Hello,

We sell robotics kits to schools and need a two-wheeled robot car for pupils of about 10 to 14. They bolt it together, program it and watch it drive round the room without hitting things. We expect to sell 3,000 a year and want each to cost us no more than 45 euros.

Complete with its cables plugged in, it has to fit a storage tray 220 x 220 mm and 100 mm deep, and weigh no more than 600 g with cells. It should carry another 150 g of kit parts. Those bolt on with M3 screws at 8 mm pitch. Our sensor leads end in USB type A plugs, and we need four such sockets. A motor lead must not fit them, and a computer plugged into the wrong socket must do no harm.

Schools stock AA cells, so please use those, at 6 V, and get an hour's driving from a set. It should stay under 0.3 m/s and climb a 1 in 10 ramp. It must notice a white wall 100 mm ahead. Some classrooms have sun on the floor.

Children are not gentle. Allow for a hand leaning on the middle of the car or its controller with 50 N, a 30 N bump on the foremost point, a 15 N sideways knock on a wheel rim, and a wheel held still under power.

We are a small sheet-metal and plastics shop. We can spend 20,000 euros on tooling, and we have no assembly line. Pupils do the bolting with hand tools, and only soldering and pressing stay with us.

Regards

# The design

**What the classroom asks of it**

I size the drive for 750 g: the 600 g limit plus 150 g of kit parts. On a 1 in 10 ramp, gravity takes 0.74 N. Rolling at 5% of the weight takes 0.37 N more. That is 1.1 N at a tyre radius of about 38 mm, or 0.021 N m per wheel.

The 50 N hand is the heaviest load. It acts 32 mm behind the axle. With the rear support 99 mm behind the axle, the tyres take 34 N of it and the support 16 N.

**Where the weight goes**

Balancing on two wheels would need a gyro and wheel feedback, which add cost, so there is a third support at the tail.

| Choice | Option | Verdict |
|---|---|---|
| Third support | Fixed skid | Drags sideways in every turn |
| | 25 mm swivel castor | Chosen; rolls in every direction |
| Cells | Between deck and controller | Raises the 89 mm cable loop by 16 mm, to 105 mm; too high for the tray |
| | Behind the deck | Puts 106 g behind the castor, which takes weight off the driven tyres |
| | Under the deck, behind the motors | Chosen |
| Frame | Moulded body | One large mould would take much of the tooling money |
| | Folded chassis with a flat deck | Chosen; needs no dedicated tool |
| Drive | Own gears and cases | Several moulds for 6,000 drives a year |
| | Bought metal gearmotor | Chosen; one type serves both sides |

The cells lie close behind the axle, so the tyres should carry 60 to 80% of the weight, an estimate to be weighed. If the car pitches forward, the chassis flanges meet the floor at about 22 degrees, well before the sensor does.

**A frame that a hand can lean on**

The chassis is 76 x 130 mm, in 1.5 mm aluminium. The gearmotors screw to its two side flanges. The deck, 136 x 88 mm, lies on top and runs back to the castor.

Under the hand each tyre pushes up 17 N, 84.5 mm from the centre line: 1,437 N mm. Across a row of nine 4.8 mm holes, 32.8 mm of chassis width remains, with a section modulus of 12.3 mm³. That gives 117 MPa before the deck helps, against a yield of about 160 MPa. A 1 mm sheet would see 263 MPa. Steel of 1.5 mm for chassis and deck would add about 180 g and take the car to some 680 g, over the limit.

Deck holes are 3.5 mm for the kit's M3 screws. Chassis holes are 4.8 mm, so the two coated sheets need not line up exactly. Where a nut bears on the chassis it has an 8 mm flange, because a plain 5.5 mm nut would barely cover the hole.

**Drive from motor to tyre**

| | Torque per wheel |
|---|---|
| Ramp, full load | 0.021 N m |
| Running torque counted on | 0.09 N m |
| At the 0.56 A current limit | 0.3 N m, of which 0.27 N m is counted on |
| Gearmotor stalled | 0.5 N m |

At 58 rpm unloaded, the tyre runs at 0.23 m/s. The motor bridge limits the current to a held wheel, and a resettable fuse in that motor's line opens if it stays held.

The gearmotor's own bearings carry the wheel. With hand, robot and kit parts, a tyre sees about 20 N, 20 mm out from the gearbox boss. That is 400 N mm on a 4 mm shaft, or 64 MPa. A steel axle extends the shaft, its flats drive a hub, and the hub's hexagon drives the wheel.

The axle nut tightens against a steel shoulder. Only a wave washer's 300 N clamps the plastic, under 10 MPa at the smallest face, so pupils can't crush the wheel by overtightening.

**Seeing a wall**

A pulsed infrared emitter looks forward. One photodiode sits 41.5 mm to its side for distance. A second, hooded one is 9.5 mm away for close objects. The circuit must pass only the pulses.

The far photodiode is pressed into a nylon clip, in a 6.5 mm hole of the sensor bar. In a plain 5.4 mm hole the shop would have to glue it.

The emitter is the car's foremost point. Its flange therefore sits in a slot of a moulded cradle: 30 N on about 11 mm² is under 3 MPa, and the solder legs are spared.

**Sockets that keep motor and sensor leads apart**

Four type A sockets take the sensors. The motor leads end in type B plugs, which are too high to enter them. The motors hang on the data contacts, so in a type B socket a computer's 5 V reaches only a contact that puts the bridge to sleep. A cable with a type A plug can also join a computer to a sensor socket's 5 V. Nothing in the model guards that yet: the line needs a switch that limits current and blocks backflow.

Pupils program the car through a type C socket, which no motor or sensor plug fits. It sits on the controller's right edge, behind the wheel. The computer's 5 V is only sensed there; the cells power the car.

The controller is 102 x 58 mm and stands on four 4 mm spacers. On those alone, 50 N would bow it by about 2 mm over its 94 mm span. Two snap-in rests halve that span.

**How 3,000 a year are made**

| Piece | Material | Process |
|---|---|---|
| Chassis, deck | Aluminium 5052-H32 | Turret punched, chassis bent, powder coated |
| Sensor bar, castor channel | Aluminium 5052-H32 | Laser cut, bent, powder coated |
| Wheel, eye cradle | ABS | Injection moulded, 1 degree of draft |
| Hub | Acetal | Injection moulded |
| Tyre | Natural rubber | Compression moulded |
| Axle | Free-cutting steel 11SMnPb30 | Turned, milled, zinc plated |
| Controller, sensor board | FR4 | Etched, placed, soldered |
| Cell pad | Self-adhesive foam | Die cut |

Chassis and deck have 268 round grid holes between them, about 800,000 a year. A turret punch makes each in one stroke with a standard tool. Clinch-nut holes are masked during coating, so that the nuts grip bare metal. The tooling money goes on three small injection moulds, one tyre mould and a cutting die.

Gearmotors, castor, cell holder, sockets, plugs, photodiode clip, nut caps and fasteners are bought.

**Cables**

No cable crosses a turning joint. The motor leads loop behind the deck, run forward under it and are tied to the motor cans. The sensor cable arches inside the left tyre and is tied to the chassis.

**Building it and changing cells**

1. The shop solders the motor leads and sensor parts, and presses in the clinch nuts and the far photodiode with its clip.
2. Gearmotors go into the chassis from inside; axles follow.
3. The castor is bolted to its channel. Deck, castor, sensor bar, sensor board and cradle go on.
4. Pad, cell holder, cells and a rubber retaining band go underneath.
5. Controller, hubs, wheels, nut caps and plugs come last.

To change cells, the band is pulled aside and they come out downward.

**Check against the brief**

| Target | Verdict |
|---|---|
| Tray 220 x 220 x 100 mm | Met: about 191 long with cables, 187 over the nut caps, 89 high at the cable loop |
| 600 g | Met by estimate: about 500 g; to be weighed |
| 150 g of kit parts, M3 at 8 mm | Met: 1.5 N is small beside the hand load, and the deck holes suit M3 |
| 50 N hand | To be tested; it acts 6 mm from the chassis's rear edge, where stress exceeds the average; that peak must be worked out before release |
| 30 N bump, 15 N knock | To be tested; the knock puts 15 N x 33.5 mm, or 80 MPa, in the shaft |
| Held wheel | To be tested; current is limited |
| Under 0.3 m/s | Met: 0.23 m/s unloaded |
| 1 in 10 ramp | To be tested; torque is ample |
| White wall at 100 mm | To be tested |
| Sun on the floor | Missed in direct sun, which swamps the photodiodes; bright rooms are to be tested. The sensor circuit must drain off the sun's steady current before it amplifies the pulses, to be tested at 100 mm |
| AA cells, 6 V | Met: four cells |
| One hour | To be tested; about 0.6 A from an assumed 1.5 Ah gives 2.5 hours |
| USB sockets | Met: four type A for sensors, type B for the motors and type C for programming; the wrong-computer case stays open until the type A sockets have their switch, and is then to be tested |
| Hand assembly | Met: the shop only solders and presses; pupils stick on the cell pad by its own adhesive, and need only screwdriver, spanners, hexagon keys and cutters for the cable ties |
| 45 euros, 20,000 euros of tooling | Not costed; bought gearmotors, punched sheet and few moulds help both, but quotes must show that the limits hold before release |

I accept one weak spot: without wheel feedback the car drifts off a straight line.

Axles that reach 8.3 mm past their nuts would stand 10 mm outside the tyres and could catch. These end 1.3 mm past the nuts, and a rounded plastic cap covers each nut. The caps still stand 4.4 mm outside the tyres.

The holder screws lie between the cells and are joined through the deck, ahead of the fuse, so with steel screws a damaged cell sleeve there could cause a short. Both screws are nylon, which can't carry current. Their low button heads keep about 0.9 mm from the sleeves, where pan heads would leave 0.1 mm.

**What comes next**

Two changes are still to come, and the model that follows has neither: the switch in the sensor sockets' 5 V line, and a sensor circuit that works in direct sun. How that circuit drains off the sun's steady current has to be worked out, then tried on a white wall at 100 mm. Release waits for both.

design.py (build123d, millimetres) builds the pieces and their assembly, and ends with product, the parts list, where each made piece names the folder of its shop programs. Its other words: bodies: what moves as one, the first standing still; joins: how the copies of a body hold; joints: a tree, each at 0 in the pose drawn; rolls: how it runs on the floor; cables: drawn only; order: each copy with the way it comes from, and how far; show: about six seconds of the product at work; along: threaded on before the wire is fixed; in_place: wound, tied or threaded where it sits; carries: the load of its use; yearly: how many are made in a year; spec: the ratings, loads, sizes and flows of such a product; drives: what moves each axis. Part 1 of 2:

FILE: design.py
"""Two-wheeled classroom robot: a bolted frame of perforated plates, two gearmotors, an open controller and an infrared obstacle sensor.
x is forward, y is to the robot's left, and the origin lies on the floor under the middle of the axles."""

import math

from build123d import *


UP = (Align.CENTER, Align.CENTER, Align.MIN)
DOWN = (Align.CENTER, Align.CENTER, Align.MAX)
SIDES = (-1, 1)  # right, left

# Frame
GRID = 8
SHEET = 1.5
BEND_R = 1.5
M3_HOLE = 3.4
CLINCH_HOLE = 4.2  # for a self-clinching nut M3; hole and seat are masked in coating, so that it goes into bare metal
TYRE_D = 75
AXLE_Z = TYRE_D / 2
CHASSIS_Z = AXLE_Z + 20  # its top, on which the deck lies
UNDER_Z = CHASSIS_Z - SHEET
DECK_Z = CHASSIS_Z + SHEET

CHASSIS_L = 76
CHASSIS_W = 130
CHASSIS_HOLE = 4.8
CHASSIS_COLUMNS, CHASSIS_ROWS = 9, 15
FLANGE_STRAIGHT = 4  # from the top down to where the flange starts to taper
FLANGE_TAPER, FLANGE_R = 19, 4  # degrees from upright; corner radius
FLANGE_H = CHASSIS_Z - 10  # the flange ends 10 over the floor
FLANGE_WAIST = 29  # from here down its front edge runs forward again, to a skid that stops a nose dive at 22 degrees
BOSS_HOLE, MOTOR_SCREW_HOLE = 7.3, 2.9

DECK_FRONT, DECK_REAR, DECK_W = 36, -100, 88
DECK_FRONT_CUT, DECK_REAR_CUT, DECK_R = 8, 10, 4
DECK_HOLE = 3.5
DECK_ROWS = {0: range(-12, 5), 1: range(-12, 5), 2: (*range(-12, -6), *range(-4, 4)), 3: (*range(-12, 1), 3), 4: (-10, 2, 3, 4), 5: (*range(-10, -1), 2, 3)}  # row: columns of holes, on both sides
DECK_LONG_SLOTS = [(4, -9, -6), (4, -3, 1), (5, -1, 1)]  # row, from column, to column
BOARD_SLOT = (3, 1, 2)  # in deck and chassis, under the controller's front screws
CROSS_SLOT = (4, 2, 3)  # column, from row, to row
CORNER_SLOT, CORNER_SLOT_L = (-90, 38), 8
DECK_SCREWS = [(-4 * GRID, side * 5 * GRID) for side in SIDES]
FRONT_X = 4 * GRID
FRONT_SCREW_Y, SENSOR_SCREW_Y = 4 * GRID, 6 * GRID

# Wheel, about its own axis: z points outward from the tyre's middle
TRACK = 169
WHEEL_POSE = {-1: 43, 1: 28}
TYRE_W, TYRE_SHOULDER, TYRE_LIP_D = 9, 2, 67
TYRE_STRETCH = 1.4  # 2% on the diameter. Drawn as moulded; stretched over the rim, its tread stands 0.6 higher
TREADS, TREAD_W, TREAD_DEEP = 75, 1, 0.7
RIM_D, RIM_W = 70, 6
WHEEL_WALL = 1.8
DISH = [(7.5, 0), (19, -1.3), (33.5, 2.8)]  # radius and height of the hollow outer face
WHEEL_BACK = -5
SPOKES, SLOT_W, SPOKE_WALL = 5, 6, 1.4
RAMP_R, SLOT_IN, SLOT_OUT, RAMP_LAND = 9, 17.5, 31.5, 1.4
PIN_HOLE_R, PIN_HOLE, PIN_BOSS, PIN_BOSS_Z = 23, 2, 5, -4
HEX, HEX_DEEP, HEX_PLAY = 10, 3, 0.2  # the hub's drive
AXLE_HOLE, LEAD_IN = 5.3, 0.3
DRAFT = 1

# Gearmotor, bought: 20 mm metal spur gearbox, 140 : 1, on a motor of size 130. z runs outward along its shaft from the face that bears on the flange, y points up
GEARBOX_D, GEARBOX_L, GEARBOX_PLATE = 20, 19, 5
MOTOR_BOSS, MOTOR_BOSS_H = 7, 1
MOTOR_SCREWS, MOTOR_SCREW_D, MOTOR_SCREW_DEEP = [(side * 7.5, 0) for side in SIDES], 2.5, 4.5
CAN_D, CAN_FLATS, CAN_L = 20.4, 15.4, 25
MOTOR_BACK = -GEARBOX_L - CAN_L
MOTOR_TAB_X, MOTOR_TAB_L = 5.5, 3
SHAFT_D, SHAFT_UNDER, SHAFT_FLAT, SHAFT_L, SHAFT_FLAT_L, SHAFT_INSIDE = 4, 0.02, 3.5, 12, 8, 6  # D shaft, 0.02 under its size

# Axle and hub, along the gearmotor's z
MOTOR_FRAME_Y = CHASSIS_W / 2 - SHEET
WHEEL_Z = TRACK / 2 - MOTOR_FRAME_Y
HUB_D, HUB_WALL, HUB_SKIRT = 20, 1.6, 7
HUB_SLEEVE_L, HUB_PLAY = 4, 0.1
HUB_Z = WHEEL_Z + WHEEL_BACK - HUB_SKIRT
SOCKET_D, SOCKET_Z = 10, 4.2  # the axle's tail, which takes the gearmotor's shaft and clears the heads of its screws
SEAT_Z = HUB_Z + HUB_SKIRT - HUB_WALL  # the hub rests here
AXLE_FLATS, FLAT_L = 8, HUB_SLEEVE_L + 0.4  # they drive the hub
BORE_DEEP, BORE_DRILL, BORE_CLEAR = SHAFT_L - 0.2 - SOCKET_Z, 3.8, 0.7  # reamed 4 H7; the shaft's chamfer stops on the step to the drilled end
SET_SCREW_D, SET_SCREW_L, SET_SCREW_Z = 3, 4, SHAFT_L - SHAFT_FLAT_L / 2
AXLE_D = 5.2
WASHER_D, WASHER_T, WASHER_GAP = 10, 0.5, 0.7
SHOULDER_Z = WHEEL_Z + WASHER_GAP  # the nut comes up hard on this steel shoulder, at 1.2 N m; wheel and hub bear only the wave washer's 300 N, or 6 MPa
THREAD_D, THREAD_PITCH, RELIEF_D, RELIEF_W = 4, 0.7, 3, 1.5
AXLE_TIP = WHEEL_Z + 7.5  # 1.3 past the nut
NUT_FLATS, CAP_D, CAP_H, CAP_DEEP, CAP_Z = 7, 10, 6.7, 5.5, SHOULDER_Z + 1.5  # a cap on the nut's hexagon, over its flange
AXLE_CHAMFER = 0.3

# Controller, in the robot's x and y
BOARD_T, SPACER_H = 1.6, 4
BOARD_FRONT, BOARD_REAR, BOARD_W, BOARD_R = 18, -84, 58, 3
BOARD_HOLE = 3.2
BOARD_REAR_SCREWS = [(-10 * GRID, side * 3 * GRID) for side in SIDES]
BOARD_FRONT_SCREWS = [(14, side * 3 * GRID) for side in SIDES]
BOARD_RESTS = [(-4 * GRID, side * 2 * GRID) for side in SIDES]  # they halve its span, beside the processor and the headers
BOARD_Z = DECK_Z + SPACER_H
PARTS_Z = BOARD_Z + BOARD_T
LEG_L = 2.8

# Sockets and plugs: the mouth lies at x = 0 and faces +x, the board's top is z = 0
B_SHELL, B_MOUTH, B_PLUG, B_CUT, B_POST, B_AXIS, B_DEEP = (16, 12, 11), (8.45, 7.78), (8, 7.26), 1.4, (5.6, 3.2), 5.5, 9  # USB type B
B_LEGS = [(x, side * 1.25, 0.92) for x, side in ((-15, 1), (-15, -1), (-13, -1), (-13, 1))] + [(-10.3, side * 6.02, 2.33) for side in SIDES]  # x, y, hole: contacts 1 to 4, then the shell
B_GRIP = [(0, 11, 10.5), (18, 11, 10.5), (23, 6.6, 6.6), (38, 6, 6)]  # x, width, height
A_SHELL, A_PLUG, A_TONGUE, A_AXIS, A_DEEP = (14, 13.1, 5.7), (12, 4.5), (11.1, 1.8), 4, 9  # USB type A
A_LEGS = [(-13, y, 0.95) for y in (-3.5, -1, 1, 3.5)] + [(-10.3, side * 6.57, 2.3) for side in SIDES]
A_GRIP = [(0.5, 13.5, 8), (19, 13.5, 8), (24, 6.6, 6.6), (35, 5.6, 5.6)]
C_SHELL, C_CORNER, C_TONGUE, C_DEEP = (7.3, 8.94, 3.2), 1.2, (6.7, 0.7), 6.2  # USB type C
C_LEGS = [(x, side * 4.32, 1.1) for x in (-6.6, -2.6) for side in SIDES]
SHELL_T, PLUG_GRIP = 0.3, 0.02
DC_BODY, DC_AXIS, DC_BARREL, DC_PIN, DC_DEEP = (11.5, 6.4, 6.8), 3.6, 4, 1.7, 8.5  # barrel socket 4.0 x 1.7
DC_LEGS = [(-10.5, 0, 1.6), (-5.5, 0, 1.6)]
DC_GRIP = [(9, 8), (10.5, 9.5), (24, 9.5), (28, 6), (31.5, 5)]  # x, diameter
MOTOR_PORTS = [(BOARD_REAR - 0.5, y, 180) for y in (-14, 11)]  # x, y, heading
SENSOR_PORTS = [(x, side * (BOARD_W / 2 + 1), side * 90) for side in SIDES for x in (-13.5, 2.5)]
USED_PORT = SENSOR_PORTS[2]
POWER_PORT = (-34, BOARD_W / 2 + 2, 90)
PROGRAM_PORT = (-50, -BOARD_W / 2 - 1, -90)  # behind the right wheel

# Sensor
BAR_REAR, BAR_FRONT, BAR_TONGUE_X, BAR_H = 27, 41, 37, 14.5
BAR_RIGHT, BAR_FLANGE_END, BAR_LEFT, BAR_R = -48, 12, 53, 2
SENSOR_SPACER_H = 2
SENSOR_REAR, SENSOR_FRONT, SENSOR_RIGHT, SENSOR_LEFT, SENSOR_R = 19, 45, 13, 56, 1.5
SENSOR_HOLES = [(FRONT_X, FRONT_SCREW_Y), (FRONT_X, SENSOR_SCREW_Y), (40, 17.5)]
SENSOR_Z = UNDER_Z - SHEET - SENSOR_SPACER_H  # its upper face, which carries the circuit; the eyes hang below
SENSOR_UNDER = SENSOR_Z - BOARD_T
EYE_D, EYE_FLANGE, EYE_FLANGE_T, EYE_HOLE, LEAD_PITCH = 5, 5.8, 1, 6.5, 2.54  # the hole takes the receiver's clip
CLIP_D, CLIP_T = 8, 1  # the clip's collar
EMITTER_L, RECEIVER_L, RECEIVER_LEGS = 8.6, 7, 4
EYE_DROP = 3.4  # the emitter's axis from the board
EYE_Z = SENSOR_UNDER - EYE_DROP
EMITTER_X, EMITTER_Y, EMITTER_LEGS, RECEIVER_Y = 39.5, 32.5, 1.5, -9
NEAR_X, NEAR_Y = 35.5, 23
BOARD_EYES = [(EMITTER_X, EMITTER_Y), (NEAR_X, NEAR_Y)]
EMITTER_HOLE = 0.9
CRADLE_REAR, CRADLE_RIGHT, CRADLE_LEFT, CRADLE_WALL, CRADLE_R = 28, 15, 38, 1.6, 1
EYE_PLAY, LEG_ROOM, LEG_ROOM_L, PEG_D, PEG_H = 0.1, 3.6, 2, 3, 1.2
CRADLE_LEAN = 4  # degrees on its front, where the mould's halves shut on each other across the troughs' mouths
SENSOR_LEAD, RECEIVER_LEAD = (42, 50), (22.5, 16)

# Cells, under the deck
HOLDER_X, HOLDER_L, HOLDER_W, HOLDER_H, HOLDER_WALL = -42.5, 58, 62, 16, 1.5
CELL_D, CELL_L, CELL_PITCH = 14.3, 50.3, 15  # AA
CELLS = [((k - 1.5) * CELL_PITCH, 1 if k % 2 else -1) for k in range(4)]  # y, and the way that plus points
CELL_Z = HOLDER_WALL + CELL_D / 2
CONTACT_T, BUTTON_H, EYELET_D, EYELET_HEAD = 0.4, 0.5, 2, 0.3
CELL_PLUS = HOLDER_L / 2 - HOLDER_WALL - CONTACT_T - BUTTON_H
HOLDER_SCREWS, HOLDER_HOLE = [(HOLDER_X, side * CELL_PITCH) for side in SIDES], 3.2  # their low heads lie between the cells, clear of the sleeves
PAD_X, PAD_L, PAD_W, PAD_R = -60, 22, 56, 3
BAND_X, BAND_W, BAND_T = HOLDER_X, 6, 0.8

# Cable ties
TIE_W, TIE_T, TIE_HEAD = 2.5, 1, (4.7, 5, 3.6)
MOTOR_LEAD_D, SENSOR_CABLE_D = 2, 3.2
TIE_X, TIE_Y, TIE_SPAN = -2 * GRID, 6.5 * GRID, 4  # round the web between two holes of the chassis
LEAD_X, LEAD_TIE_Z = -(CAN_FLATS + MOTOR_LEAD_D) / 2, MOTOR_BACK + CAN_L / 2  # a motor's lead is tied to the rear flat of its can

# Castor, 25 mm, on a channel under the deck's tail
CASTOR_X, CASTOR_H, CASTOR_D, CASTOR_W, CASTOR_TRAIL = -87.5, 34, 25, 13, 11.5
CASTOR_PLATE, CASTOR_T, CASTOR_RACE, CASTOR_PIN = (31, 38), 1.2, 22, 4
CASTOR_HOLES = [(x * 12, y * 15) for x in SIDES for y in SIDES]
CASTOR_POSE = -30
CHANNEL_WEB, CHANNEL_TOP, CHANNEL_FOOT, CHANNEL_W, CHANNEL_R = -21, -3.5, 15.5, 39, 3  # x from the castor's pivot
CHANNEL_H = CHASSIS_Z - CASTOR_H
DRIVER_HOLES, DRIVER_HOLE = CASTOR_HOLES[:2], 6  # over the castor's rear screws
CHANNEL_SCREWS = [(-12 * GRID - CASTOR_X, side * GRID) for side in SIDES]


def below(x, y, z):
    return Location((x, y, z), (180, 0, 0))


def grid_slot(row, first, last, side):
    """Middle and length between centres of a slot along x."""
    return ((first + last) / 2 * GRID, side * row * GRID), (last - first) * GRID


def chassis_holes():
    row, *columns = BOARD_SLOT
    return [(i * GRID, j * GRID) for i in range(-(CHASSIS_COLUMNS // 2), CHASSIS_COLUMNS // 2 + 1) for j in range(-(CHASSIS_ROWS // 2), CHASSIS_ROWS // 2 + 1) if not (abs(j) == row and i in columns)]


def deck_holes():
    return sorted({(column * GRID, side * row * GRID) for row, columns in DECK_ROWS.items() for column in columns for side in SIDES})


def deck_slots():
    """Middle, length between centres and angle of each slot."""
    column, first, last = CROSS_SLOT
    slots = [(*grid_slot(*slot, side), 0) for slot in (*DECK_LONG_SLOTS, BOARD_SLOT) for side in SIDES]
    slots += [((column * GRID, side * (first + last) / 2 * GRID), (last - first) * GRID, 90) for side in SIDES]
    return slots + [((CORNER_SLOT[0], side * CORNER_SLOT[1]), CORNER_SLOT_L - DECK_HOLE, side * 45) for side in SIDES]


def deck_corners():
    right = [(DECK_REAR, DECK_REAR_CUT - DECK_W / 2), (DECK_REAR + DECK_REAR_CUT, -DECK_W / 2), (DECK_FRONT - DECK_FRONT_CUT, -DECK_W / 2), (DECK_FRONT, DECK_FRONT_CUT - DECK_W / 2)]
    return right + [(x, -y) for x, y in reversed(right)]


def make_deck():
    with BuildPart() as deck:
        with BuildSketch() as plan:
            Polygon(*deck_corners(), align=None)
            fillet(plan.vertices(), DECK_R)
            with Locations(*deck_holes()):
                Circle(DECK_HOLE / 2, mode=Mode.SUBTRACT)
            with Locations(*HOLDER_SCREWS):
                Circle(CLINCH_HOLE / 2, mode=Mode.SUBTRACT)
            for middle, length, angle in deck_slots():
                with Locations(middle):
                    SlotCenterToCenter(length, DECK_HOLE, rotation=angle, mode=Mode.SUBTRACT)
        extrude(amount=SHEET)
    return deck.part


def flange_corners():
    """x and depth below the top of a side flange's corners, from the rear to the front."""
    half, slope = CHASSIS_L / 2, math.tan(math.radians(FLANGE_TAPER))
    heel, waist = (half - slope * (depth - FLANGE_STRAIGHT) for depth in (FLANGE_H, FLANGE_WAIST))
    return [(-half, FLANGE_STRAIGHT), (-heel, FLANGE_H), (half, FLANGE_H), (waist, FLANGE_WAIST), (half, FLANGE_STRAIGHT)]


def make_chassis():
    with BuildPart() as chassis:
        with BuildSketch(Plane.YZ) as section:
            Rectangle(CHASSIS_W, FLANGE_H, align=DOWN[1:])
            fillet(section.vertices().group_by(Axis.Y)[-1], BEND_R + SHEET)
            offset(amount=-SHEET, mode=Mode.SUBTRACT)
            with Locations((0, -FLANGE_H)):
                Rectangle(CHASSIS_W - 2 * SHEET, 4 * SHEET, mode=Mode.SUBTRACT)
        extrude(amount=CHASSIS_L / 2, both=True)
        with BuildSketch(Plane.XZ) as flange:
            Polygon((-CHASSIS_L / 2, SHEET), *[(x, -depth) for x, depth in flange_corners()], (CHASSIS_L / 2, SHEET), align=None)
            fillet(flange.vertices().group_by(Axis.Y)[0], FLANGE_R)
            with Locations((0, AXLE_Z - CHASSIS_Z)):
                Circle(BOSS_HOLE / 2, mode=Mode.SUBTRACT)
                with Locations(*MOTOR_SCREWS):
                    Circle(MOTOR_SCREW_HOLE / 2, mode=Mode.SUBTRACT)
        extrude(amount=CHASSIS_W, both=True, mode=Mode.INTERSECT)
        with BuildSketch():
            with Locations(*chassis_holes()):
                Circle(CHASSIS_HOLE / 2)
            for side in SIDES:
                middle, length = grid_slot(*BOARD_SLOT, side)
                with Locations(middle):
                    SlotCenterToCenter(length, CHASSIS_HOLE)
        extrude(amount=-SHEET, mode=Mode.SUBTRACT)
    return chassis.part


def make_sensor_bar():
    with BuildPart() as bar:
        with BuildSketch(Plane.XZ.offset(-BAR_LEFT)) as section:
            Polygon((BAR_REAR, 0), (BAR_REAR, -SHEET), (BAR_FRONT - SHEET, -SHEET), (BAR_FRONT - SHEET, -BAR_H), (BAR_FRONT, -BAR_H), (BAR_FRONT, 0), align=None)
            fillet(section.vertices().sort_by_distance((BAR_FRONT - SHEET, -SHEET))[0], BEND_R)
            fillet(section.vertices().sort_by_distance((BAR_FRONT, 0))[0], BEND_R + SHEET)
        extrude(amount=BAR_LEFT - BAR_RIGHT)
        with Locations((BAR_TONGUE_X, BAR_FLANGE_END, 0)):  # the flange stops short of the sensor board
            Box(BAR_H, BAR_LEFT, 3 * BAR_H, align=(Align.MIN, Align.MIN, Align.CENTER), mode=Mode.SUBTRACT)
        fillet(bar.edges().filter_by(Axis.Z).group_by(Axis.X)[0] + bar.edges().filter_by(Axis.Z).group_by(Axis.Y)[-1].sort_by(Axis.X)[-1:], BAR_R)
        fillet(bar.edges().filter_by(Axis.X).group_by(Axis.Z)[0], BAR_R)
        with Locations(*[(FRONT_X, y) for y in (-FRONT_SCREW_Y, FRONT_SCREW_Y, SENSOR_SCREW_Y)]):
            Hole(M3_HOLE / 2)
        with Locations(Location((BAR_FRONT, RECEIVER_Y, EYE_Z - UNDER_Z), (0, 90, 0))):
            Hole(EYE_HOLE / 2, SHEET)
    return bar.part


def make_castor_channel():
    with BuildPart() as channel:
        with BuildSketch(Plane.XZ) as section:
            web = CHANNEL_WEB + SHEET
            Polygon((CHANNEL_FOOT, 0), (CHANNEL_WEB, 0), (CHANNEL_WEB, CHANNEL_H), (CHANNEL_TOP, CHANNEL_H), (CHANNEL_TOP, CHANNEL_H - SHEET), (web, CHANNEL_H - SHEET), (web, SHEET), (CHANNEL_FOOT, SHEET), align=None)
            fillet(section.vertices().group_by(Axis.X)[1], BEND_R)
            fillet(section.vertices().group_by(Axis.X)[0], BEND_R + SHEET)
        extrude(amount=CHANNEL_W / 2, both=True)
        fillet(channel.edges().filter_by(Axis.Z).filter_by_position(Axis.X, CHANNEL_TOP, CHANNEL_FOOT), CHANNEL_R)
        with Locations(*[(x, y, SHEET) for x, y in CASTOR_HOLES]):
            Hole(M3_HOLE / 2, SHEET)
        with Locations(*[(x, y, CHANNEL_H) for x, y in CHANNEL_SCREWS]):
            Hole(CLINCH_HOLE / 2, SHEET)
        with Locations(*[(x, y, CHANNEL_H) for x, y in DRIVER_HOLES]):
            Hole(DRIVER_HOLE / 2, SHEET)
    return channel.part


def dish_section(lower, out, floor):
    """Half section of all that lies under the wheel's outer face, lowered by lower, to the radius out."""
    points = [(r, z - lower) for r, z in DISH]
    with BuildSketch(Plane.XZ) as section:
        with BuildLine():
            ThreePointArc(*points)
            Polyline(points[-1], (RIM_D, points[-1][1]), (RIM_D, floor), (0, floor), (0, -lower), points[0])
        make_face()
        Rectangle(2 * out, RIM_D, mode=Mode.INTERSECT)
    return section.sketch


def slot_plan(grow):
    """The five slots, each widened by grow."""
    with BuildSketch(Plane.XY.offset(RIM_W / 2)) as plan:
        with PolarLocations((RAMP_R + SLOT_OUT - 2) / 2, SPOKES):
            RectangleRounded(SLOT_OUT - RAMP_R + 2 + 2 * grow, SLOT_W + 2 * grow, 0.6 + grow)
    return plan.sketch


def ramp_section(lower):
    """Half section of the cone on which the slots run out toward the hub."""
    with BuildSketch(Plane.XZ) as section:
        Polygon((0, WHEEL_BACK - 1), (SLOT_IN - lower / 2, WHEEL_BACK - 1), (SLOT_IN - lower / 2 - 0.1, WHEEL_BACK + RAMP_LAND - lower), (RAMP_R, -lower), (RAMP_R - 1, 1 - lower), (0, 1 - lower), align=None)
    return section.sketch


def make_wheel():
    lean, inside = RIM_W * math.tan(math.radians(DRAFT)), RIM_D / 2 - WHEEL_WALL
    with BuildPart() as spokes:  # a frame round each slot, on the hollow side
        extrude(slot_plan(SPOKE_WALL), amount=WHEEL_BACK - RIM_W / 2, taper=DRAFT)
        revolve(dish_section(WHEEL_WALL / 2, RIM_D / 2, WHEEL_BACK - 2), mode=Mode.INTERSECT)
        with Locations((0, 0, WHEEL_BACK)):
            Cone(SLOT_IN - 2, RAMP_R - 4, 4.4, align=UP, mode=Mode.SUBTRACT)
    with BuildPart() as slots:
        extrude(slot_plan(0), amount=WHEEL_BACK - RIM_W / 2, taper=DRAFT)
        revolve(ramp_section(0), mode=Mode.SUBTRACT)
    with BuildPart() as wheel:
        revolve(dish_section(0, DISH[-1][0], WHEEL_BACK))
        revolve(dish_section(WHEEL_WALL, RIM_D / 2, WHEEL_BACK - 1), mode=Mode.SUBTRACT)
        with BuildSketch(Plane.XZ):  # rim
            Polygon((inside - 0.4, -RIM_W / 2), (RIM_D / 2, -RIM_W / 2), (RIM_D / 2 - lean, RIM_W / 2 - 0.5), (RIM_D / 2 - lean - 0.5, RIM_W / 2), (DISH[-1][0], RIM_W / 2), (inside - 0.4 - lean, RIM_W / 2 - 1), align=None)
        revolve()
        add(spokes.part)
        with BuildSketch(Plane.XY.offset(-1)):
            Circle(DISH[0][0])
        extrude(amount=WHEEL_BACK + 1, taper=DRAFT)
        with BuildSketch(Plane.XY.offset(-2)):
            with PolarLocations(PIN_HOLE_R, SPOKES, start_angle=180 / SPOKES):
                Circle(PIN_BOSS / 2)
        extrude(amount=PIN_BOSS_Z + 2, taper=DRAFT)
        add(slots.part, mode=Mode.SUBTRACT)
        with BuildSketch(Plane.XY.offset(WHEEL_BACK)):
            RegularPolygon((HEX + HEX_PLAY) / 2, 6, major_radius=False)
        extrude(amount=HEX_DEEP, mode=Mode.SUBTRACT)
        with Locations(below(0, 0, WHEEL_BACK + HEX_DEEP)):
            CounterSinkHole(AXLE_HOLE / 2, AXLE_HOLE / 2 + LEAD_IN, -WHEEL_BACK, 90)
        with PolarLocations(PIN_HOLE_R, SPOKES, start_angle=180 / SPOKES):
            Hole(PIN_HOLE / 2)
    return wheel.part


def make_tyre():
    with BuildPart() as tyre:
        with BuildSketch(Plane.XZ) as section:
            with Locations(((TYRE_D + TYRE_LIP_D) / 4, 0)):
                Rectangle((TYRE_D - TYRE_LIP_D) / 2, TYRE_W)
            fillet(section.vertices().group_by(Axis.X)[-1], TYRE_SHOULDER)
            fillet(section.vertices().group_by(Axis.X)[0], 0.6)
            Rectangle(RIM_D - TYRE_STRETCH, RIM_W, mode=Mode.SUBTRACT)
        revolve()
        with PolarLocations(TYRE_D / 2, TREADS, start_angle=180 / TREADS):
            Box(2 * TREAD_DEEP, TREAD_W, TYRE_W, mode=Mode.SUBTRACT)
    return tyre.part


def flatted(play, z=0):
    """The axle's section at its two flats."""
    with BuildSketch(Plane.XY.offset(z)) as section:
        Circle((SOCKET_D + play) / 2)
        Rectangle(AXLE_FLATS + play, 2 * SOCKET_D, mode=Mode.INTERSECT)
    return section.sketch


def make_hub():
    web = SEAT_Z - HUB_Z
    mouth, sleeve = web - HUB_SLEEVE_L, SOCKET_D / 2 + HUB_WALL
    with BuildPart() as hub:
        with BuildSketch(Plane.XZ) as section:
            Polygon((0, mouth), (sleeve - 0.1, mouth), (sleeve, web), (HUB_D / 2 - HUB_WALL - 0.1, web), (HUB_D / 2 - HUB_WALL, 0), (HUB_D / 2 - 0.15, 0), (HUB_D / 2, HUB_SKIRT), (0, HUB_SKIRT), align=None)
            fillet(section.vertices().group_by(Axis.Y)[-2], HUB_WALL / 4)
        revolve()
        with BuildSketch(Plane.XY.offset(HUB_SKIRT)):
            RegularPolygon(HEX / 2, 6, major_radius=False)
        extrude(amount=HEX_DEEP)
        chamfer(hub.faces().sort_by(Axis.Z)[-1].edges(), 0.4)
        extrude(flatted(HUB_PLAY), amount=web, mode=Mode.SUBTRACT)
        chamfer(hub.faces().filter_by(Plane.XY).sort_by(Axis.Z)[1].inner_wires()[0].edges(), LEAD_IN)
        with Locations(below(0, 0, web)):
            CounterSinkHole(AXLE_HOLE / 2, AXLE_HOLE / 2 + LEAD_IN, HUB_SKIRT, 90)
    return hub.part


def axle_profile():
    """Radius and z of the turned outline, from the threaded tip to the tail."""
    r, t, s, c = AXLE_D / 2, THREAD_D / 2, SOCKET_D / 2, AXLE_CHAMFER
    return [(t - 0.5, AXLE_TIP), (t, AXLE_TIP - 0.5), (t, SHOULDER_Z), (r, SHOULDER_Z), (r, SEAT_Z), (s - c, SEAT_Z), (s, SEAT_Z - c), (s, SOCKET_Z + c), (s - c, SOCKET_Z)]


def make_axle():
    with BuildPart() as axle:
        with BuildSketch(Plane.XZ):
            Polygon((0, AXLE_TIP), *axle_profile(), (0, SOCKET_Z), align=None)
            with Locations((RELIEF_D / 2, SHOULDER_Z)):
                Rectangle(THREAD_D, RELIEF_W, align=(Align.MIN, Align.MIN), mode=Mode.SUBTRACT)
        revolve()
        with Locations(*[(side * (AXLE_FLATS / 2 + 1), 0, SEAT_Z) for side in SIDES]):
            Box(2, SOCKET_D, FLAT_L, align=DOWN, mode=Mode.SUBTRACT)
        with Locations(below(0, 0, SOCKET_Z)):
            CounterSinkHole(SHAFT_D / 2, SHAFT_D / 2 + LEAD_IN, BORE_DEEP, 90)
            Hole(BORE_DRILL / 2, BORE_DEEP + BORE_CLEAR)
        with Locations(Location((0, 0, SET_SCREW_Z), (-90, 0, 0))):
            Cylinder(SET_SCREW_D / 2, SOCKET_D, align=UP, mode=Mode.SUBTRACT)
    return axle.part


def port(x, y, heading, z=PARTS_Z):
    return Location((x, y, z), (0, 0, heading))


def make_controller():
    with BuildPart() as board:
        with BuildSketch():
            with Locations(((BOARD_FRONT + BOARD_REAR) / 2, 0)):
                RectangleRounded(BOARD_FRONT - BOARD_REAR, BOARD_W, BOARD_R)
            with Locations(*BOARD_REAR_SCREWS, *BOARD_FRONT_SCREWS):
                Circle(BOARD_HOLE / 2, mode=Mode.SUBTRACT)
            for ports, legs in ((MOTOR_PORTS, B_LEGS), (SENSOR_PORTS, A_LEGS), ([POWER_PORT], DC_LEGS), ([PROGRAM_PORT], C_LEGS)):
                for x, y, hole in legs:
                    with Locations(*[port(*p, 0) * Pos(x, y) for p in ports]):
                        Circle(hole / 2, mode=Mode.SUBTRACT)
        extrude(amount=BOARD_T)
    return board.part


def make_sensor_board():
    with BuildPart() as board:
        with BuildSketch():
            with Locations(((SENSOR_FRONT + SENSOR_REAR) / 2, (SENSOR_LEFT + SENSOR_RIGHT) / 2)):
                RectangleRounded(SENSOR_FRONT - SENSOR_REAR, SENSOR_LEFT - SENSOR_RIGHT, SENSOR_R)
            with Locations(*SENSOR_HOLES):
                Circle(BOARD_HOLE / 2, mode=Mode.SUBTRACT)
            with Locations(*[(x - EMITTER_LEGS, y + side * LEAD_PITCH / 2) for x, y in BOARD_EYES for side in SIDES]):
                Circle(EMITTER_HOLE / 2, mode=Mode.SUBTRACT)
        extrude(amount=BOARD_T)
    return board.part


def trough(width, rear, front, y):
    """A round-bottomed body about an eye's axis, from the board's underside down, with draft on its sides and ends."""
    r, lean = width / 2, EYE_DROP * math.tan(math.radians(DRAFT))
    with BuildPart() as body:
        with BuildSketch(Plane.YZ.offset(rear - 1)):
            with BuildLine():
                ThreePointArc((y - r, -EYE_DROP), (y, -EYE_DROP - r), (y + r, -EYE_DROP))
                Polyline((y + r, -EYE_DROP), (y + r + lean, 0), (y - r - lean, 0), (y - r, -EYE_DROP))
            make_face()
        extrude(amount=front - rear + 2)
        with BuildSketch():
            with Locations(((rear + front) / 2, y)):
                Rectangle(front - rear, 2 * width)
        extrude(amount=-EYE_DROP - width, taper=DRAFT, mode=Mode.INTERSECT)
    return body.part


def cradle_front():
    """The plane of the cradle's front, which leans back from the sensor board's edge."""
    return Plane(Location((SENSOR_FRONT, 0, 0), (0, 90 + CRADLE_LEAN, 0)))


def make_eye_cradle():
    """Screwed under the sensor board."""
    with BuildPart() as cradle:
        with BuildSketch():
            with Locations(((CRADLE_REAR + SENSOR_FRONT) / 2, (CRADLE_RIGHT + CRADLE_LEFT) / 2)):
                Rectangle(SENSOR_FRONT - CRADLE_REAR, CRADLE_LEFT - CRADLE_RIGHT)
        extrude(amount=-CRADLE_WALL, taper=DRAFT)
        split(bisect_by=cradle_front(), keep=Keep.BOTTOM)
        fillet(cradle.edges().filter_by_position(Axis.Z, -CRADLE_WALL + 0.1, -0.1), CRADLE_R)
        for x, y in BOARD_EYES:
            add(trough(EYE_D + 2 * CRADLE_WALL, x - LEG_ROOM_L - 0.75 * CRADLE_WALL, SENSOR_FRONT + 1, y))
            split(bisect_by=cradle_front(), keep=Keep.BOTTOM)
            add(trough(EYE_D + EYE_PLAY, x + EYE_FLANGE_T / 2, SENSOR_FRONT + 1, y), mode=Mode.SUBTRACT)
            add(trough(EYE_FLANGE + EYE_PLAY, x - EYE_PLAY, x + EYE_FLANGE_T + 2 * EYE_PLAY, y), mode=Mode.SUBTRACT)
            add(trough(LEG_ROOM, x - LEG_ROOM_L, x + EYE_FLANGE_T / 2, y), mode=Mode.SUBTRACT)
        with Locations(SENSOR_HOLES[0]):
            Hole(BOARD_HOLE / 2, CRADLE_WALL)
        with Locations(SENSOR_HOLES[2]):  # a peg in the board's third hole clocks it
            Cylinder(PEG_D / 2, PEG_H, align=UP)
        chamfer(cradle.edges().group_by(Axis.Z)[-1], LEAD_IN)
    return cradle.part


def make_cell_pad():
    with BuildPart() as pad:
        with BuildSketch():
            RectangleRounded(PAD_L, PAD_W, PAD_R)
        extrude(amount=SHEET)
    return pad.part


# Bought parts


def can_section(z):
    with BuildSketch(Plane.XY.offset(z)) as section:
        Circle(CAN_D / 2)
        Rectangle(CAN_FLATS, CAN_D, mode=Mode.INTERSECT)
    return section.sketch


def make_motor():
    with BuildPart() as motor:
        Cylinder(GEARBOX_D / 2, GEARBOX_L, align=DOWN)
        chamfer(motor.edges().filter_by(GeomType.CIRCLE), 0.3)
        with BuildSketch(Plane.XY.offset(-GEARBOX_PLATE)):  # seam between front plate and sleeve
            Circle(GEARBOX_D)
            Circle(GEARBOX_D / 2 - 0.2, mode=Mode.SUBTRACT)
        extrude(amount=-0.3, mode=Mode.SUBTRACT)
        Cylinder(MOTOR_BOSS / 2, MOTOR_BOSS_H, align=UP)
        chamfer(motor.edges().group_by(Axis.Z)[-1], LEAD_IN)
        extrude(can_section(MOTOR_BACK), amount=CAN_L)
        with Locations((0, 0, MOTOR_BACK)):
            Cylinder(2.5, 1.5, align=DOWN)  # rear bearing
            with Locations(*[(side * MOTOR_TAB_X, 0) for side in SIDES]):
                Box(0.4, 2, MOTOR_TAB_L, align=DOWN)
        with Locations(*MOTOR_SCREWS):
            Hole(MOTOR_SCREW_D / 2, MOTOR_SCREW_DEEP)
        with Locations((0, 0, MOTOR_BOSS_H)):
            Hole(SHAFT_D / 2 + 0.02, MOTOR_BOSS_H + SHAFT_INSIDE)
    return motor.part


def make_motor_shaft():
    with BuildPart() as shaft:
        with Locations((0, 0, -SHAFT_INSIDE)):
            Cylinder((SHAFT_D - SHAFT_UNDER) / 2, SHAFT_INSIDE + SHAFT_L, align=UP)
        chamfer(shaft.edges().group_by(Axis.Z)[-1], LEAD_IN)
        with Locations((0, SHAFT_FLAT, SHAFT_L)):
            Box(SHAFT_D, SHAFT_D, SHAFT_FLAT_L, align=DOWN, mode=Mode.SUBTRACT)
    return shaft.part


def make_capacitor():
    """A ceramic disc; its legs reach the two terminals behind the motor."""
    with BuildPart() as capacitor:
        with Locations((0, 6.2)):
            Cylinder(2, 1.8)
        fillet(capacitor.edges().filter_by(GeomType.CIRCLE), 0.7)
        with BuildSketch():
            with BuildLine():
                Polyline((0.4 - MOTOR_TAB_X, 0), (0.4 - MOTOR_TAB_X, 3), (0, 6.2), (MOTOR_TAB_X - 0.4, 3), (MOTOR_TAB_X - 0.4, 0))
            trace(line_width=0.4)
        extrude(amount=0.2, both=True)
    return capacitor.part


def ring(outside, bore, height, edge=0.2):
    with BuildPart() as sleeve:
        Cylinder(outside / 2, height, align=UP)
        if edge:
            chamfer(sleeve.edges().filter_by(GeomType.CIRCLE), edge)
        if bore:
            Hole(bore / 2)
    return sleeve.part


def make_wave_washer():
    return ring(WASHER_D, AXLE_HOLE, WASHER_T, 0)


def make_set_screw():
    with BuildPart() as screw:
        Cylinder(SET_SCREW_D / 2, SET_SCREW_L, align=DOWN)
        chamfer(screw.edges().group_by(Axis.Z)[0], 0.36)
        with BuildSketch():
            RegularPolygon(0.75, 6, major_radius=False)
        extrude(amount=-1.56, mode=Mode.SUBTRACT)
    return screw.part


def make_clinch_nut():
    with BuildPart() as nut:
        Cylinder(3.15, 1.5, align=UP)
        Cylinder(CLINCH_HOLE / 2, 0.9, align=DOWN)
        Hole(1.5)
    return nut.part


def make_board_rest():
    """A post with a split, barbed foot that snaps into a hole of the deck."""
    foot = DECK_HOLE / 2 - 0.1
    with BuildPart() as rest:
        Cylinder(2.5, SPACER_H, align=UP)
        chamfer(rest.edges().group_by(Axis.Z)[-1], 0.4)
        Cylinder(foot, SHEET, align=DOWN)
        with Locations((0, 0, -SHEET)):
            Cone(foot - 0.3, foot + 0.4, 1.4, align=DOWN)
        with Locations((0, 0, SPACER_H / 2)):
            Box(1, 6, 2 * SPACER_H, align=DOWN, mode=Mode.SUBTRACT)
    return rest.part


def make_board_spacer():
    return ring(6, 3.2, SPACER_H)


def make_sensor_spacer():
    return ring(6, 3.2, SENSOR_SPACER_H)


def pan_screw(d, length, head, high, collar=0.0, point=0.36):
    """Pan head with a cross recess, and with a collar if one is given."""
    with BuildPart() as screw:
        Cylinder(head / 2, high, align=UP)
        fillet(screw.edges().group_by(Axis.Z)[-1], 0.55 * high)
        if collar:
            Cylinder(collar / 2, 0.7, align=UP)
        Cylinder(d / 2, length - point, align=DOWN)
        with Locations((0, 0, point - length)):
            Cone(max(d / 2 - point, 0.2), d / 2, point, align=DOWN)
        with BuildSketch(Plane.XY.offset(high)):
            Rectangle(0.55 * head, 0.13 * head)
            Rectangle(0.13 * head, 0.55 * head)
        extrude(amount=-0.55 * high, mode=Mode.SUBTRACT)
    return screw.part


def hex_nut(d, flats, high, flange=0.0):
    with BuildPart() as nut:
        with BuildSketch():
            RegularPolygon(flats / 2, 6, major_radius=False)
        extrude(amount=high)
        Cone(0.475 * flats + 1.73 * high, 0.475 * flats, high, align=UP, mode=Mode.INTERSECT)
        if flange:
            Cylinder(flange / 2, 0.8, align=UP)
            with Locations((0, 0, 0.8)):
                Cone(flange / 2, flats / 2 - 0.1, 0.22 * (flange - flats), align=UP)
        Hole(d / 2)
    return nut.part


def make_screw():
    return pan_screw(3, 8, 5.6, 2.4)


def make_board_screw():
    return pan_screw(3, 12, 5.6, 2.4)


def make_black_board_screw():
    return pan_screw(3, 14, 5.6, 2.4)


def make_deck_screw():
    return pan_screw(3, 8, 5.6, 2.3, collar=7.5)


def make_bar_screw():
    return pan_screw(3, 10, 5.6, 2.3, collar=7.5)


def make_long_sensor_screw():
    return pan_screw(3, 16, 5.6, 2.3, collar=7.5)


def make_sensor_screw():
    return pan_screw(3, 12, 5.6, 2.3, collar=7.5)


def make_motor_screw():
    return pan_screw(MOTOR_SCREW_D, 5, 5, 2.1, point=0.3)


def make_holder_screw():
    """Button head with a hexagon socket."""
    d, length, point, head, rim, crown, high = 3, 4, 0.36, 5.7, 0.25, 2.4, 1.65
    with BuildPart() as screw:
        with BuildSketch(Plane.XZ):
            with BuildLine():
                Polyline((crown / 2, high), (0, high), (0, -length), (d / 2 - point, -length), (d / 2, point - length), (d / 2, 0), (head / 2, 0), (head / 2, rim))
                RadiusArc((head / 2, rim), (crown / 2, high), -2.4)
            make_face()
        revolve()
        with BuildSketch(Plane.XY.offset(high)):
            RegularPolygon(1, 6, major_radius=False)
        extrude(amount=-1, mode=Mode.SUBTRACT)
    return screw.part


def lock_nut(d, flats, hexagon, high, flange=0.0):
    with BuildPart() as nut:
        add(hex_nut(d, flats, hexagon, flange))
        Cylinder(0.47 * flats, high, align=UP)  # the crown holds the nylon ring
        fillet(nut.edges().group_by(Axis.Z)[-1], 0.4)
        Hole(d / 2)
    return nut.part


def make_lock_nut():
    return lock_nut(3, 5.5, 2.4, 4)


def make_flange_nut():
    return hex_nut(3, 5.5, 3.7, flange=8)


def make_axle_nut():
    return lock_nut(THREAD_D, NUT_FLATS, 4, 5.5, flange=10)


def make_nut_cap():
    """Pushed over the axle nut's hexagon; its mouth lies at z = 0."""
    with BuildPart() as cap:
        Cylinder(CAP_D / 2, CAP_H, align=UP)
        fillet(cap.edges().group_by(Axis.Z)[-1], 2)
        with BuildSketch():
            RegularPolygon(NUT_FLATS / 2 - PLUG_GRIP, 6, major_radius=False)
        extrude(amount=CAP_DEEP, mode=Mode.SUBTRACT)
    return cap.part


def b_section(size, x):
    """The type B outline, with its two upper corners cut."""
    with BuildSketch(Plane.YZ.offset(x)) as section:
        with Locations((0, B_AXIS)):
            Rectangle(*size)
        chamfer(section.vertices().group_by(Axis.Y)[-1], B_CUT)
    return section.sketch


def make_motor_socket_shell():
    length, width, height = B_SHELL
    with BuildPart() as shell:
        with Locations((-length / 2, 0)):
            Box(length, width, height, align=UP)
            fillet(shell.edges().filter_by(Axis.X).group_by(Axis.Z)[-1], 0.6)
            Box(length - 2 * SHELL_T, width - 2 * SHELL_T, height - SHELL_T, align=UP, mode=Mode.SUBTRACT)
        extrude(b_section(B_MOUTH, 0), amount=-SHELL_T, mode=Mode.SUBTRACT)
        with Locations(*[(x, math.copysign(width / 2 - SHELL_T / 2, y)) for x, y, _ in B_LEGS[4:]]):
            Box(1.8, SHELL_T, LEG_L, align=DOWN)
        with Locations(*[(-6, side * 3, height) for side in SIDES]):  # pressed beads
            Box(7, 0.6, 0.2, mode=Mode.SUBTRACT)
    return shell.part


def make_motor_socket_insert():
    length, width, height = B_SHELL
    with BuildPart() as insert:
        with Locations((-length / 2, 0)):
            Box(length - 2 * SHELL_T, width - 2 * SHELL_T, height - SHELL_T, align=UP)
        extrude(b_section([size - 2 * PLUG_GRIP for size in B_PLUG], 0), amount=-B_DEEP, mode=Mode.SUBTRACT)
        with Locations((-B_DEEP / 2 - 0.5, 0, B_AXIS)):
            Box(B_DEEP - 1, *B_POST)
        with Locations(*[(x, y) for x, y, _ in B_LEGS[:4]]):
            Cylinder(0.3, LEG_L, align=DOWN)
    return insert.part


def make_sensor_socket_shell():
    length, width, height = A_SHELL
    with BuildPart() as shell:
        with Locations((-length / 2 + 1, 0, A_AXIS)):
            Box(length - 2, width, height)
            fillet(shell.edges().filter_by(Axis.X), 0.6)
            Box(length, width - 2 * SHELL_T, height - 2 * SHELL_T, mode=Mode.SUBTRACT)
        with Locations(*[(x, math.copysign(width / 2 - SHELL_T / 2, y), A_AXIS) for x, y, _ in A_LEGS[4:]]):
            Box(1.8, SHELL_T, A_AXIS + LEG_L, align=DOWN)
        for side in SIDES:  # spring fingers, which grip the plug
            with Locations(*[(-4.5, y * 3, A_AXIS + side * (A_PLUG[1] / 2 + 0.2 - PLUG_GRIP)) for y in SIDES]):
                Box(3, 1.4, 0.4)
            with Locations((-4.5, side * (A_PLUG[0] / 2 + 0.2 - PLUG_GRIP), A_AXIS)):
                Box(3, 0.4, 1.6)
        with Locations(*[(-5, side * 3 + edge, A_AXIS + height / 2) for side in SIDES for edge in (-1, 1)]):
            Box(6, 0.4, 2 * SHELL_T, mode=Mode.SUBTRACT)
    return shell.part


def make_sensor_socket_insert():
    length, width, height = A_SHELL
    with BuildPart() as insert:
        with Locations((-(length + A_DEEP) / 2, 0)):
            Box(length - A_DEEP, width - 2 * SHELL_T, A_AXIS + height / 2 - SHELL_T, align=UP)
        with Locations((-length / 2 + 1, 0, A_AXIS - height / 2 + SHELL_T)):
            Box(length - 2, width, A_AXIS, align=DOWN, mode=Mode.SUBTRACT)
        with Locations((-A_DEEP / 2 - 0.3, 0, A_AXIS)):
            Box(A_DEEP - 0.6, *A_TONGUE, align=UP)
        with Locations(*[(-length, y, 0) for _, y, _ in A_LEGS[:4]]):
            Box(1, 1, A_AXIS + 1, align=UP, mode=Mode.SUBTRACT)
        with Locations(*[(x, y) for x, y, _ in A_LEGS[:4]]):
            Cylinder(0.3, LEG_L, align=DOWN)
    return insert.part


def plug_grip(rows, axis):
    with BuildPart() as grip:
        for k, (x, width, height) in enumerate(rows):
            with BuildSketch(Plane.YZ.offset(x)):
                with Locations((0, axis)):
                    RectangleRounded(width, height, 1.5 if k < 2 else 0.45 * height)
        loft(ruled=True)
    return grip.part


def make_motor_plug_shell():
    with BuildPart() as shell:
        extrude(b_section(B_PLUG, 0), amount=-B_DEEP)
        with Locations((-B_DEEP / 2 - 0.4, 0, B_AXIS)):
            Box(B_DEEP, B_POST[0] + 0.1, B_POST[1] + 0.1, mode=Mode.SUBTRACT)
    return shell.part


def make_motor_plug_grip():
    return plug_grip(B_GRIP, B_AXIS)


def make_sensor_plug_shell():
    with BuildPart() as shell:
        with Locations(((A_GRIP[0][0] - A_DEEP) / 2, 0, A_AXIS)):
            Box(A_GRIP[0][0] + A_DEEP, *A_PLUG)
        with Locations((-A_DEEP / 2 - 0.2, 0, A_AXIS - 0.05)):
            Box(A_DEEP, A_TONGUE[0] + 0.3, A_TONGUE[1] + 0.15, align=UP, mode=Mode.SUBTRACT)
    return shell.part


def make_sensor_plug_grip():
    return plug_grip(A_GRIP, A_AXIS)


def make_power_socket():
    with BuildPart() as socket:
        with Locations((-DC_BODY[0] / 2, 0)):
            Box(*DC_BODY, align=UP)
        fillet(socket.edges().filter_by(Axis.X).group_by(Axis.Z)[-1], 1.5)
        with BuildSketch(Plane.YZ):
            with Locations((0, DC_AXIS)):
                Circle(DC_BARREL / 2)
                Circle(DC_PIN / 2, mode=Mode.SUBTRACT)
        extrude(amount=-DC_DEEP, mode=Mode.SUBTRACT)
        with Locations(*[(x, y) for x, y, _ in DC_LEGS]):
            Box(SHELL_T, 1.3, LEG_L, align=DOWN)
    return socket.part


def make_program_socket():
    length, width, height = C_SHELL
    with BuildPart() as socket:
        with BuildSketch(Plane.YZ):
            with Locations((0, height / 2)):
                RectangleRounded(width, height, C_CORNER)
        extrude(amount=-length)
        with BuildSketch(Plane.YZ):
            with Locations((0, height / 2)):
                RectangleRounded(width - 2 * SHELL_T, height - 2 * SHELL_T, C_CORNER - SHELL_T)
                Rectangle(*C_TONGUE, mode=Mode.SUBTRACT)
        extrude(amount=-C_DEEP, mode=Mode.SUBTRACT)
        with Locations(*[(x, y, height / 2) for x, y, _ in C_LEGS]):
            Box(0.8, SHELL_T, height / 2 + LEG_L, align=DOWN)
    return socket.part


def turned(rows, z):
    """A round body along x at height z, from rows of x and diameter."""
    with BuildPart() as body:
        with BuildSketch(Plane.XY.offset(z)):
            Polygon((rows[-1][0], 0), *[(x, d / 2) for x, d in reversed(rows)], (rows[0][0], 0), align=None)
        revolve(axis=Axis((0, 0, z), (1, 0, 0)))
    return body.part


def make_power_plug_barrel():
    with BuildPart() as barrel:
        add(turned([(-DC_DEEP, DC_BARREL), (4, DC_BARREL), (4.5, 7), (DC_GRIP[0][0], 7)], DC_AXIS))
        add(turned([(-DC_DEEP, DC_PIN), (0.5, DC_PIN)], DC_AXIS), mode=Mode.SUBTRACT)
    return barrel.part


def make_power_plug_grip():
    return turned(DC_GRIP, DC_AXIS)


def lamp(length, legs):
    """A 5 mm lamp along x, with its flange on x = 0 and straight legs."""
    with BuildPart() as eye:
        with Locations(Rot(0, 90, 0)):
            Cylinder(EYE_D / 2, length, align=UP)
            fillet(eye.edges().group_by(Axis.X)[-1], EYE_D / 2 - 0.2)
            Cylinder(EYE_FLANGE / 2, EYE_FLANGE_T, align=UP)
        with Locations(*[(-legs / 2, side * LEAD_PITCH / 2) for side in SIDES]):
            Box(legs, 0.5, 0.5)
    return eye.part


def make_receiver():
    return lamp(RECEIVER_L, RECEIVER_LEGS)


def make_eye_clip():
    """Pressed into the sensor bar from the front, where its collar rests at z = 0; it grips the receiver."""
    with BuildPart() as clip:
        Cylinder(CLIP_D / 2, CLIP_T, align=UP)
        Cylinder(EYE_HOLE / 2 + PLUG_GRIP, SHEET, align=DOWN)
        Hole(EYE_D / 2 - PLUG_GRIP)
    return clip.part


def board_lamp(length):
    """A lamp whose legs are bent up into the sensor board."""
    with BuildPart() as eye:
        add(lamp(length, EMITTER_LEGS + 0.25))
        with Locations(*[(-EMITTER_LEGS, side * LEAD_PITCH / 2) for side in SIDES]):
            Box(0.5, 0.5, EYE_DROP + BOARD_T + 0.5, align=UP)
    return eye.part


def make_emitter():
    return board_lamp(EMITTER_L)


def make_near_receiver():
    return board_lamp(RECEIVER_L)


def make_holder_tray():
    with BuildPart() as tray:
        Box(HOLDER_L, HOLDER_W, HOLDER_H, align=UP)
        fillet(tray.edges().filter_by(Axis.Z), 1)
        with Locations((0, 0, HOLDER_WALL)):
            Box(HOLDER_L - 2 * HOLDER_WALL, 3 * CELL_PITCH + CELL_D + 0.2, HOLDER_H, align=UP, mode=Mode.SUBTRACT)
        with Locations(*[(0, k * CELL_PITCH, HOLDER_WALL) for k in (-1, 0, 1)]):  # low ribs part the cells
            Box(HOLDER_L - 2 * HOLDER_WALL, 1.6, 4, align=UP)
        with Locations(*[Location((0, y, CELL_Z), (0, 90, 0)) for y, _ in CELLS]):
            Hole(EYELET_D / 2)
        with Locations(*[(0, y, HOLDER_WALL) for _, y in HOLDER_SCREWS]):
            Box(8, 2, 4, align=UP, mode=Mode.SUBTRACT)
            Hole(HOLDER_HOLE / 2, HOLDER_WALL)
    return tray.part


def make_holder_contacts():
    wall = HOLDER_L / 2 - HOLDER_WALL
    free = wall - CONTACT_T + CELL_PLUS - CELL_L + 0.3  # drawn 0.3 into its cell
    with BuildPart() as spring:  # a conical coil, drawn as its envelope
        Cone(4.2, 2.6, free, align=UP)
        Cone(3.6, 2, free, align=UP, mode=Mode.SUBTRACT)
    with BuildPart() as contacts:
        with Locations(*[(side * (wall - CONTACT_T / 2), y, CELL_Z) for y, _ in CELLS for side in SIDES]):
            Box(CONTACT_T, 10, 10)
        with Locations(*[(side * (wall - CONTACT_T / 2), k * CELL_PITCH, CELL_Z) for k, side in ((-1, 1), (0, -1), (1, 1))]):  # straps put the cells in series
            Box(CONTACT_T, CELL_PITCH, 4)
        with Locations(*[Location((side * wall, y, CELL_Z), (0, side * 90, 0)) for y, _ in CELLS for side in SIDES]):  # eyelets
            Cylinder(EYELET_D / 2, HOLDER_WALL, align=UP)
            with Locations((0, 0, HOLDER_WALL)):
                Cylinder(EYELET_D, EYELET_HEAD, align=UP)
        with Locations(*[Location((way * CELL_PLUS, y, CELL_Z), (0, way * 90, 0)) for y, way in CELLS]):
            Cylinder(2, BUTTON_H, align=UP)
        with Locations(*[Location((-way * (wall - CONTACT_T), y, CELL_Z), (0, way * 90, 0)) for y, way in CELLS]):
            add(spring.part)
    return contacts.part


def make_cell():
    with BuildPart() as cell:
        Cylinder(CELL_D / 2, CELL_L - 1.2, align=UP)
        chamfer(cell.edges().filter_by(GeomType.CIRCLE), 0.4)
        Cylinder(2.55, CELL_L, align=UP)
    return cell.part


def make_band():
    """As it lies, stretched by half round the deck and the cells, which it keeps in their open holder."""
    half = [(HOLDER_W / 2, UNDER_Z - HOLDER_H), (DECK_W / 2, CHASSIS_Z), (DECK_W / 2, DECK_Z)]
    corners = half + [(-y, z) for y, z in reversed(half)]
    with BuildPart() as band:
        with BuildSketch(Plane.YZ):
            Polygon(*corners, align=None)
            offset(amount=BAND_T)
            Polygon(*corners, align=None, mode=Mode.SUBTRACT)
        extrude(amount=BAND_W / 2, both=True)
    return band.part


def make_lead_tie():
    """Drawn tight round a motor's can and the lead at its -x side, with its head below and its tail cut off."""
    corner = math.sqrt(CAN_D**2 - CAN_FLATS**2) / 2
    with BuildSketch() as bundle:
        add(can_section(0))
        lead_side = LEAD_X - MOTOR_LEAD_D / 2
        Polygon((-CAN_FLATS / 2, -corner), (-CAN_FLATS / 2, corner), (lead_side, MOTOR_LEAD_D / 2), (lead_side, -MOTOR_LEAD_D / 2), align=None)
    with BuildPart() as tie:
        with BuildSketch():
            offset(bundle.sketch, amount=TIE_T)
            add(bundle.sketch, mode=Mode.SUBTRACT)
        extrude(amount=TIE_W / 2, both=True)
        with Locations(Location((0, -(CAN_D + TIE_T) / 2, 0), (90, 0, 90))):
            Box(*TIE_HEAD, align=UP)
    return tie.part


def make_cable_tie():
    """Drawn tight about the x axis, with its head below and its tail cut off."""
    height, radius = SHEET + SENSOR_CABLE_D, 0.3
    with BuildPart() as tie:
        with BuildSketch(Plane.YZ):
            RectangleRounded(TIE_SPAN + 2 * TIE_T, height + 2 * TIE_T, radius + TIE_T)
            RectangleRounded(TIE_SPAN, height, radius, mode=Mode.SUBTRACT)
        extrude(amount=TIE_W / 2, both=True)
        with Locations((0, 0, -height / 2 - TIE_T / 2)):
            Box(*TIE_HEAD, align=DOWN)
    return tie.part


def make_castor_plate():
    with BuildPart() as plate:
        with BuildSketch():
            RectangleRounded(*CASTOR_PLATE, CHANNEL_R)
            with Locations(*CASTOR_HOLES):
                Circle(M3_HOLE / 2, mode=Mode.SUBTRACT)
        extrude(amount=-CASTOR_T)
        Cylinder(CASTOR_RACE / 2, 4, align=DOWN)
        Cylinder(CASTOR_PIN / 2, 8, align=DOWN)
        with Locations((0, 0, -7.05)):  # the king pin's head
            Cylinder(CASTOR_PIN, 1, align=DOWN)
    return plate.part

def make_castor_fork():
    axle, gap = CASTOR_D / 2 - CASTOR_H, CASTOR_W + 1
    with BuildPart() as fork:
        with BuildSketch(Plane.XZ):
            Polygon((-CASTOR_TRAIL - 4, axle), (-CASTOR_TRAIL + 3, axle - 2.6), (7, -9), (7, -6), (-7, -6), (-12, -11), align=None)
            with Locations((-CASTOR_TRAIL, axle)):
                Circle(4.2)
        extrude(amount=gap / 2 + CASTOR_T, both=True)
        Box(CASTOR_H * 2, gap, CASTOR_H * 2, mode=Mode.SUBTRACT)
        with Locations((0, 0, -4.05)):
            Cylinder(CASTOR_RACE / 2, 2.95, align=DOWN)
        Hole(CASTOR_PIN / 2 + 0.05)
        with Locations(Location((-CASTOR_TRAIL, 0, axle), (90, 0, 0))):  # riveted axle
            Cylinder(CASTOR_PIN / 2, gap + 2 * CASTOR_T + 2)
    return fork.part


def make_castor_wheel():
    with BuildPart() as wheel:
        Cylinder(CASTOR_D / 2, CASTOR_W)
        fillet(wheel.edges().filter_by(GeomType.CIRCLE), 2.5)
        with Locations(*[(0, 0, side * CASTOR_W / 2) for side in SIDES]):
            Cylinder(CASTOR_D / 2 - 4, 3, mode=Mode.SUBTRACT)
        Cylinder(CASTOR_PIN, CASTOR_W + 0.8)
        Hole(CASTOR_PIN / 2 + 0.05)
    return wheel.part


# Places


def drive(side, x=0, y=0, z=0, turn=0):
    """A place in the gearmotor of one side."""
    return Plane((0, side * MOTOR_FRAME_Y, AXLE_Z), x_dir=(-side, 0, 0), z_dir=(0, side, 0)).location * Location((x, y, z), (0, 0, turn))


HOLDER = below(HOLDER_X, 0, UNDER_Z)
RECEIVER = Pos(BAR_FRONT - SHEET - 1, RECEIVER_Y, EYE_Z)
FORK = Location((CASTOR_X, 0, CASTOR_H), (0, 0, CASTOR_POSE))
CASTOR_AXLE = FORK * Location((-CASTOR_TRAIL, 0, CASTOR_D / 2 - CASTOR_H), (-90, 0, 0))
NUT_PLACES = [
    *[below(CASTOR_X + x, y, CASTOR_H - CASTOR_T) for x, y in CASTOR_HOLES],
    *[below(x, y, CHASSIS_Z) for x, y in BOARD_REAR_SCREWS],
    below(FRONT_X, -FRONT_SCREW_Y, UNDER_Z - SHEET),
    below(*SENSOR_HOLES[0], SENSOR_UNDER - CRADLE_WALL),
    below(*SENSOR_HOLES[1], SENSOR_UNDER),
]
CLINCH_PLACES = [*[below(CASTOR_X + x, y, UNDER_Z) for x, y in CHANNEL_SCREWS], *[below(x, y, CHASSIS_Z) for x, y in HOLDER_SCREWS]]
SET_SCREW = Location((0, SHAFT_FLAT - SHAFT_D / 2 + SET_SCREW_L, SET_SCREW_Z), (-90, 0, 0))

if __name__ == "__main__":
    wheel, tyre, hub, axle, axle_nut, nut_cap = make_wheel(), make_tyre(), make_hub(), make_axle(), make_axle_nut(), make_nut_cap()
    motor, shaft, capacitor, lead_tie, set_screw, wave_washer = make_motor(), make_motor_shaft(), make_capacitor(), make_lead_tie(), make_set_screw(), make_wave_washer()
    screw, board_screw, black_board_screw, deck_screw = make_screw(), make_board_screw(), make_black_board_screw(), make_deck_screw()
    motor_screw, holder_screw, clinch_nut, board_rest = make_motor_screw(), make_holder_screw(), make_clinch_nut(), make_board_rest()
    nut, flange_nut, board_spacer, sensor_spacer, cell = make_lock_nut(), make_flange_nut(), make_board_spacer(), make_sensor_spacer(), make_cell()
    b_shell, b_insert, b_plug, b_grip = make_motor_socket_shell(), make_motor_socket_insert(), make_motor_plug_shell(), make_motor_plug_grip()
    a_shell, a_insert = make_sensor_socket_shell(), make_sensor_socket_insert()
    assembly = Compound(children=[
        Pos(0, 0, CHASSIS_Z) * make_chassis(),  # Chassis-1
        Pos(0, 0, CHASSIS_Z) * make_deck(),  # Deck-1
        *[drive(side, z=WHEEL_Z, turn=WHEEL_POSE[side]) * wheel for side in SIDES],  # Wheel
        *[drive(side, z=WHEEL_Z, turn=WHEEL_POSE[side]) * tyre for side in SIDES],  # Tyre
        *[drive(side, z=HUB_Z, turn=WHEEL_POSE[side]) * hub for side in SIDES],  # Hub
        *[drive(side, turn=WHEEL_POSE[side]) * axle for side in SIDES],  # Axle
        *[drive(side, turn=WHEEL_POSE[side]) * SET_SCREW * set_screw for side in SIDES],  # Set screw
        *[drive(side, z=WHEEL_Z) * wave_washer for side in SIDES],  # Wave washer
        *[drive(side, z=SHOULDER_Z) * axle_nut for side in SIDES],  # Axle nut
        *[drive(side, z=CAP_Z) * nut_cap for side in SIDES],  # Nut cap
        *[drive(side) * motor for side in SIDES],  # Motor
        *[drive(side, turn=WHEEL_POSE[side]) * shaft for side in SIDES],  # Motor shaft
        *[drive(side, z=MOTOR_BACK - 1.2) * capacitor for side in SIDES],  # Capacitor
        *[drive(side, z=LEAD_TIE_Z) * Rot(0, 90 + side * 90, 0) * lead_tie for side in SIDES],  # Lead tie
        *[drive(side, x, y, SHEET) * motor_screw for side in SIDES for x, y in MOTOR_SCREWS],  # Motor screw
        *[Pos(CASTOR_X + x, y, CASTOR_H + SHEET) * screw for x, y in CASTOR_HOLES],  # Screw
        *[Pos(CASTOR_X + x, y, DECK_Z) * deck_screw for x, y in CHANNEL_SCREWS],  # Deck screw
        *[Pos(x, y, DECK_Z) * deck_screw for x, y in DECK_SCREWS],  # Deck screw
        Pos(FRONT_X, -FRONT_SCREW_Y, DECK_Z) * make_bar_screw(),  # Bar screw-1
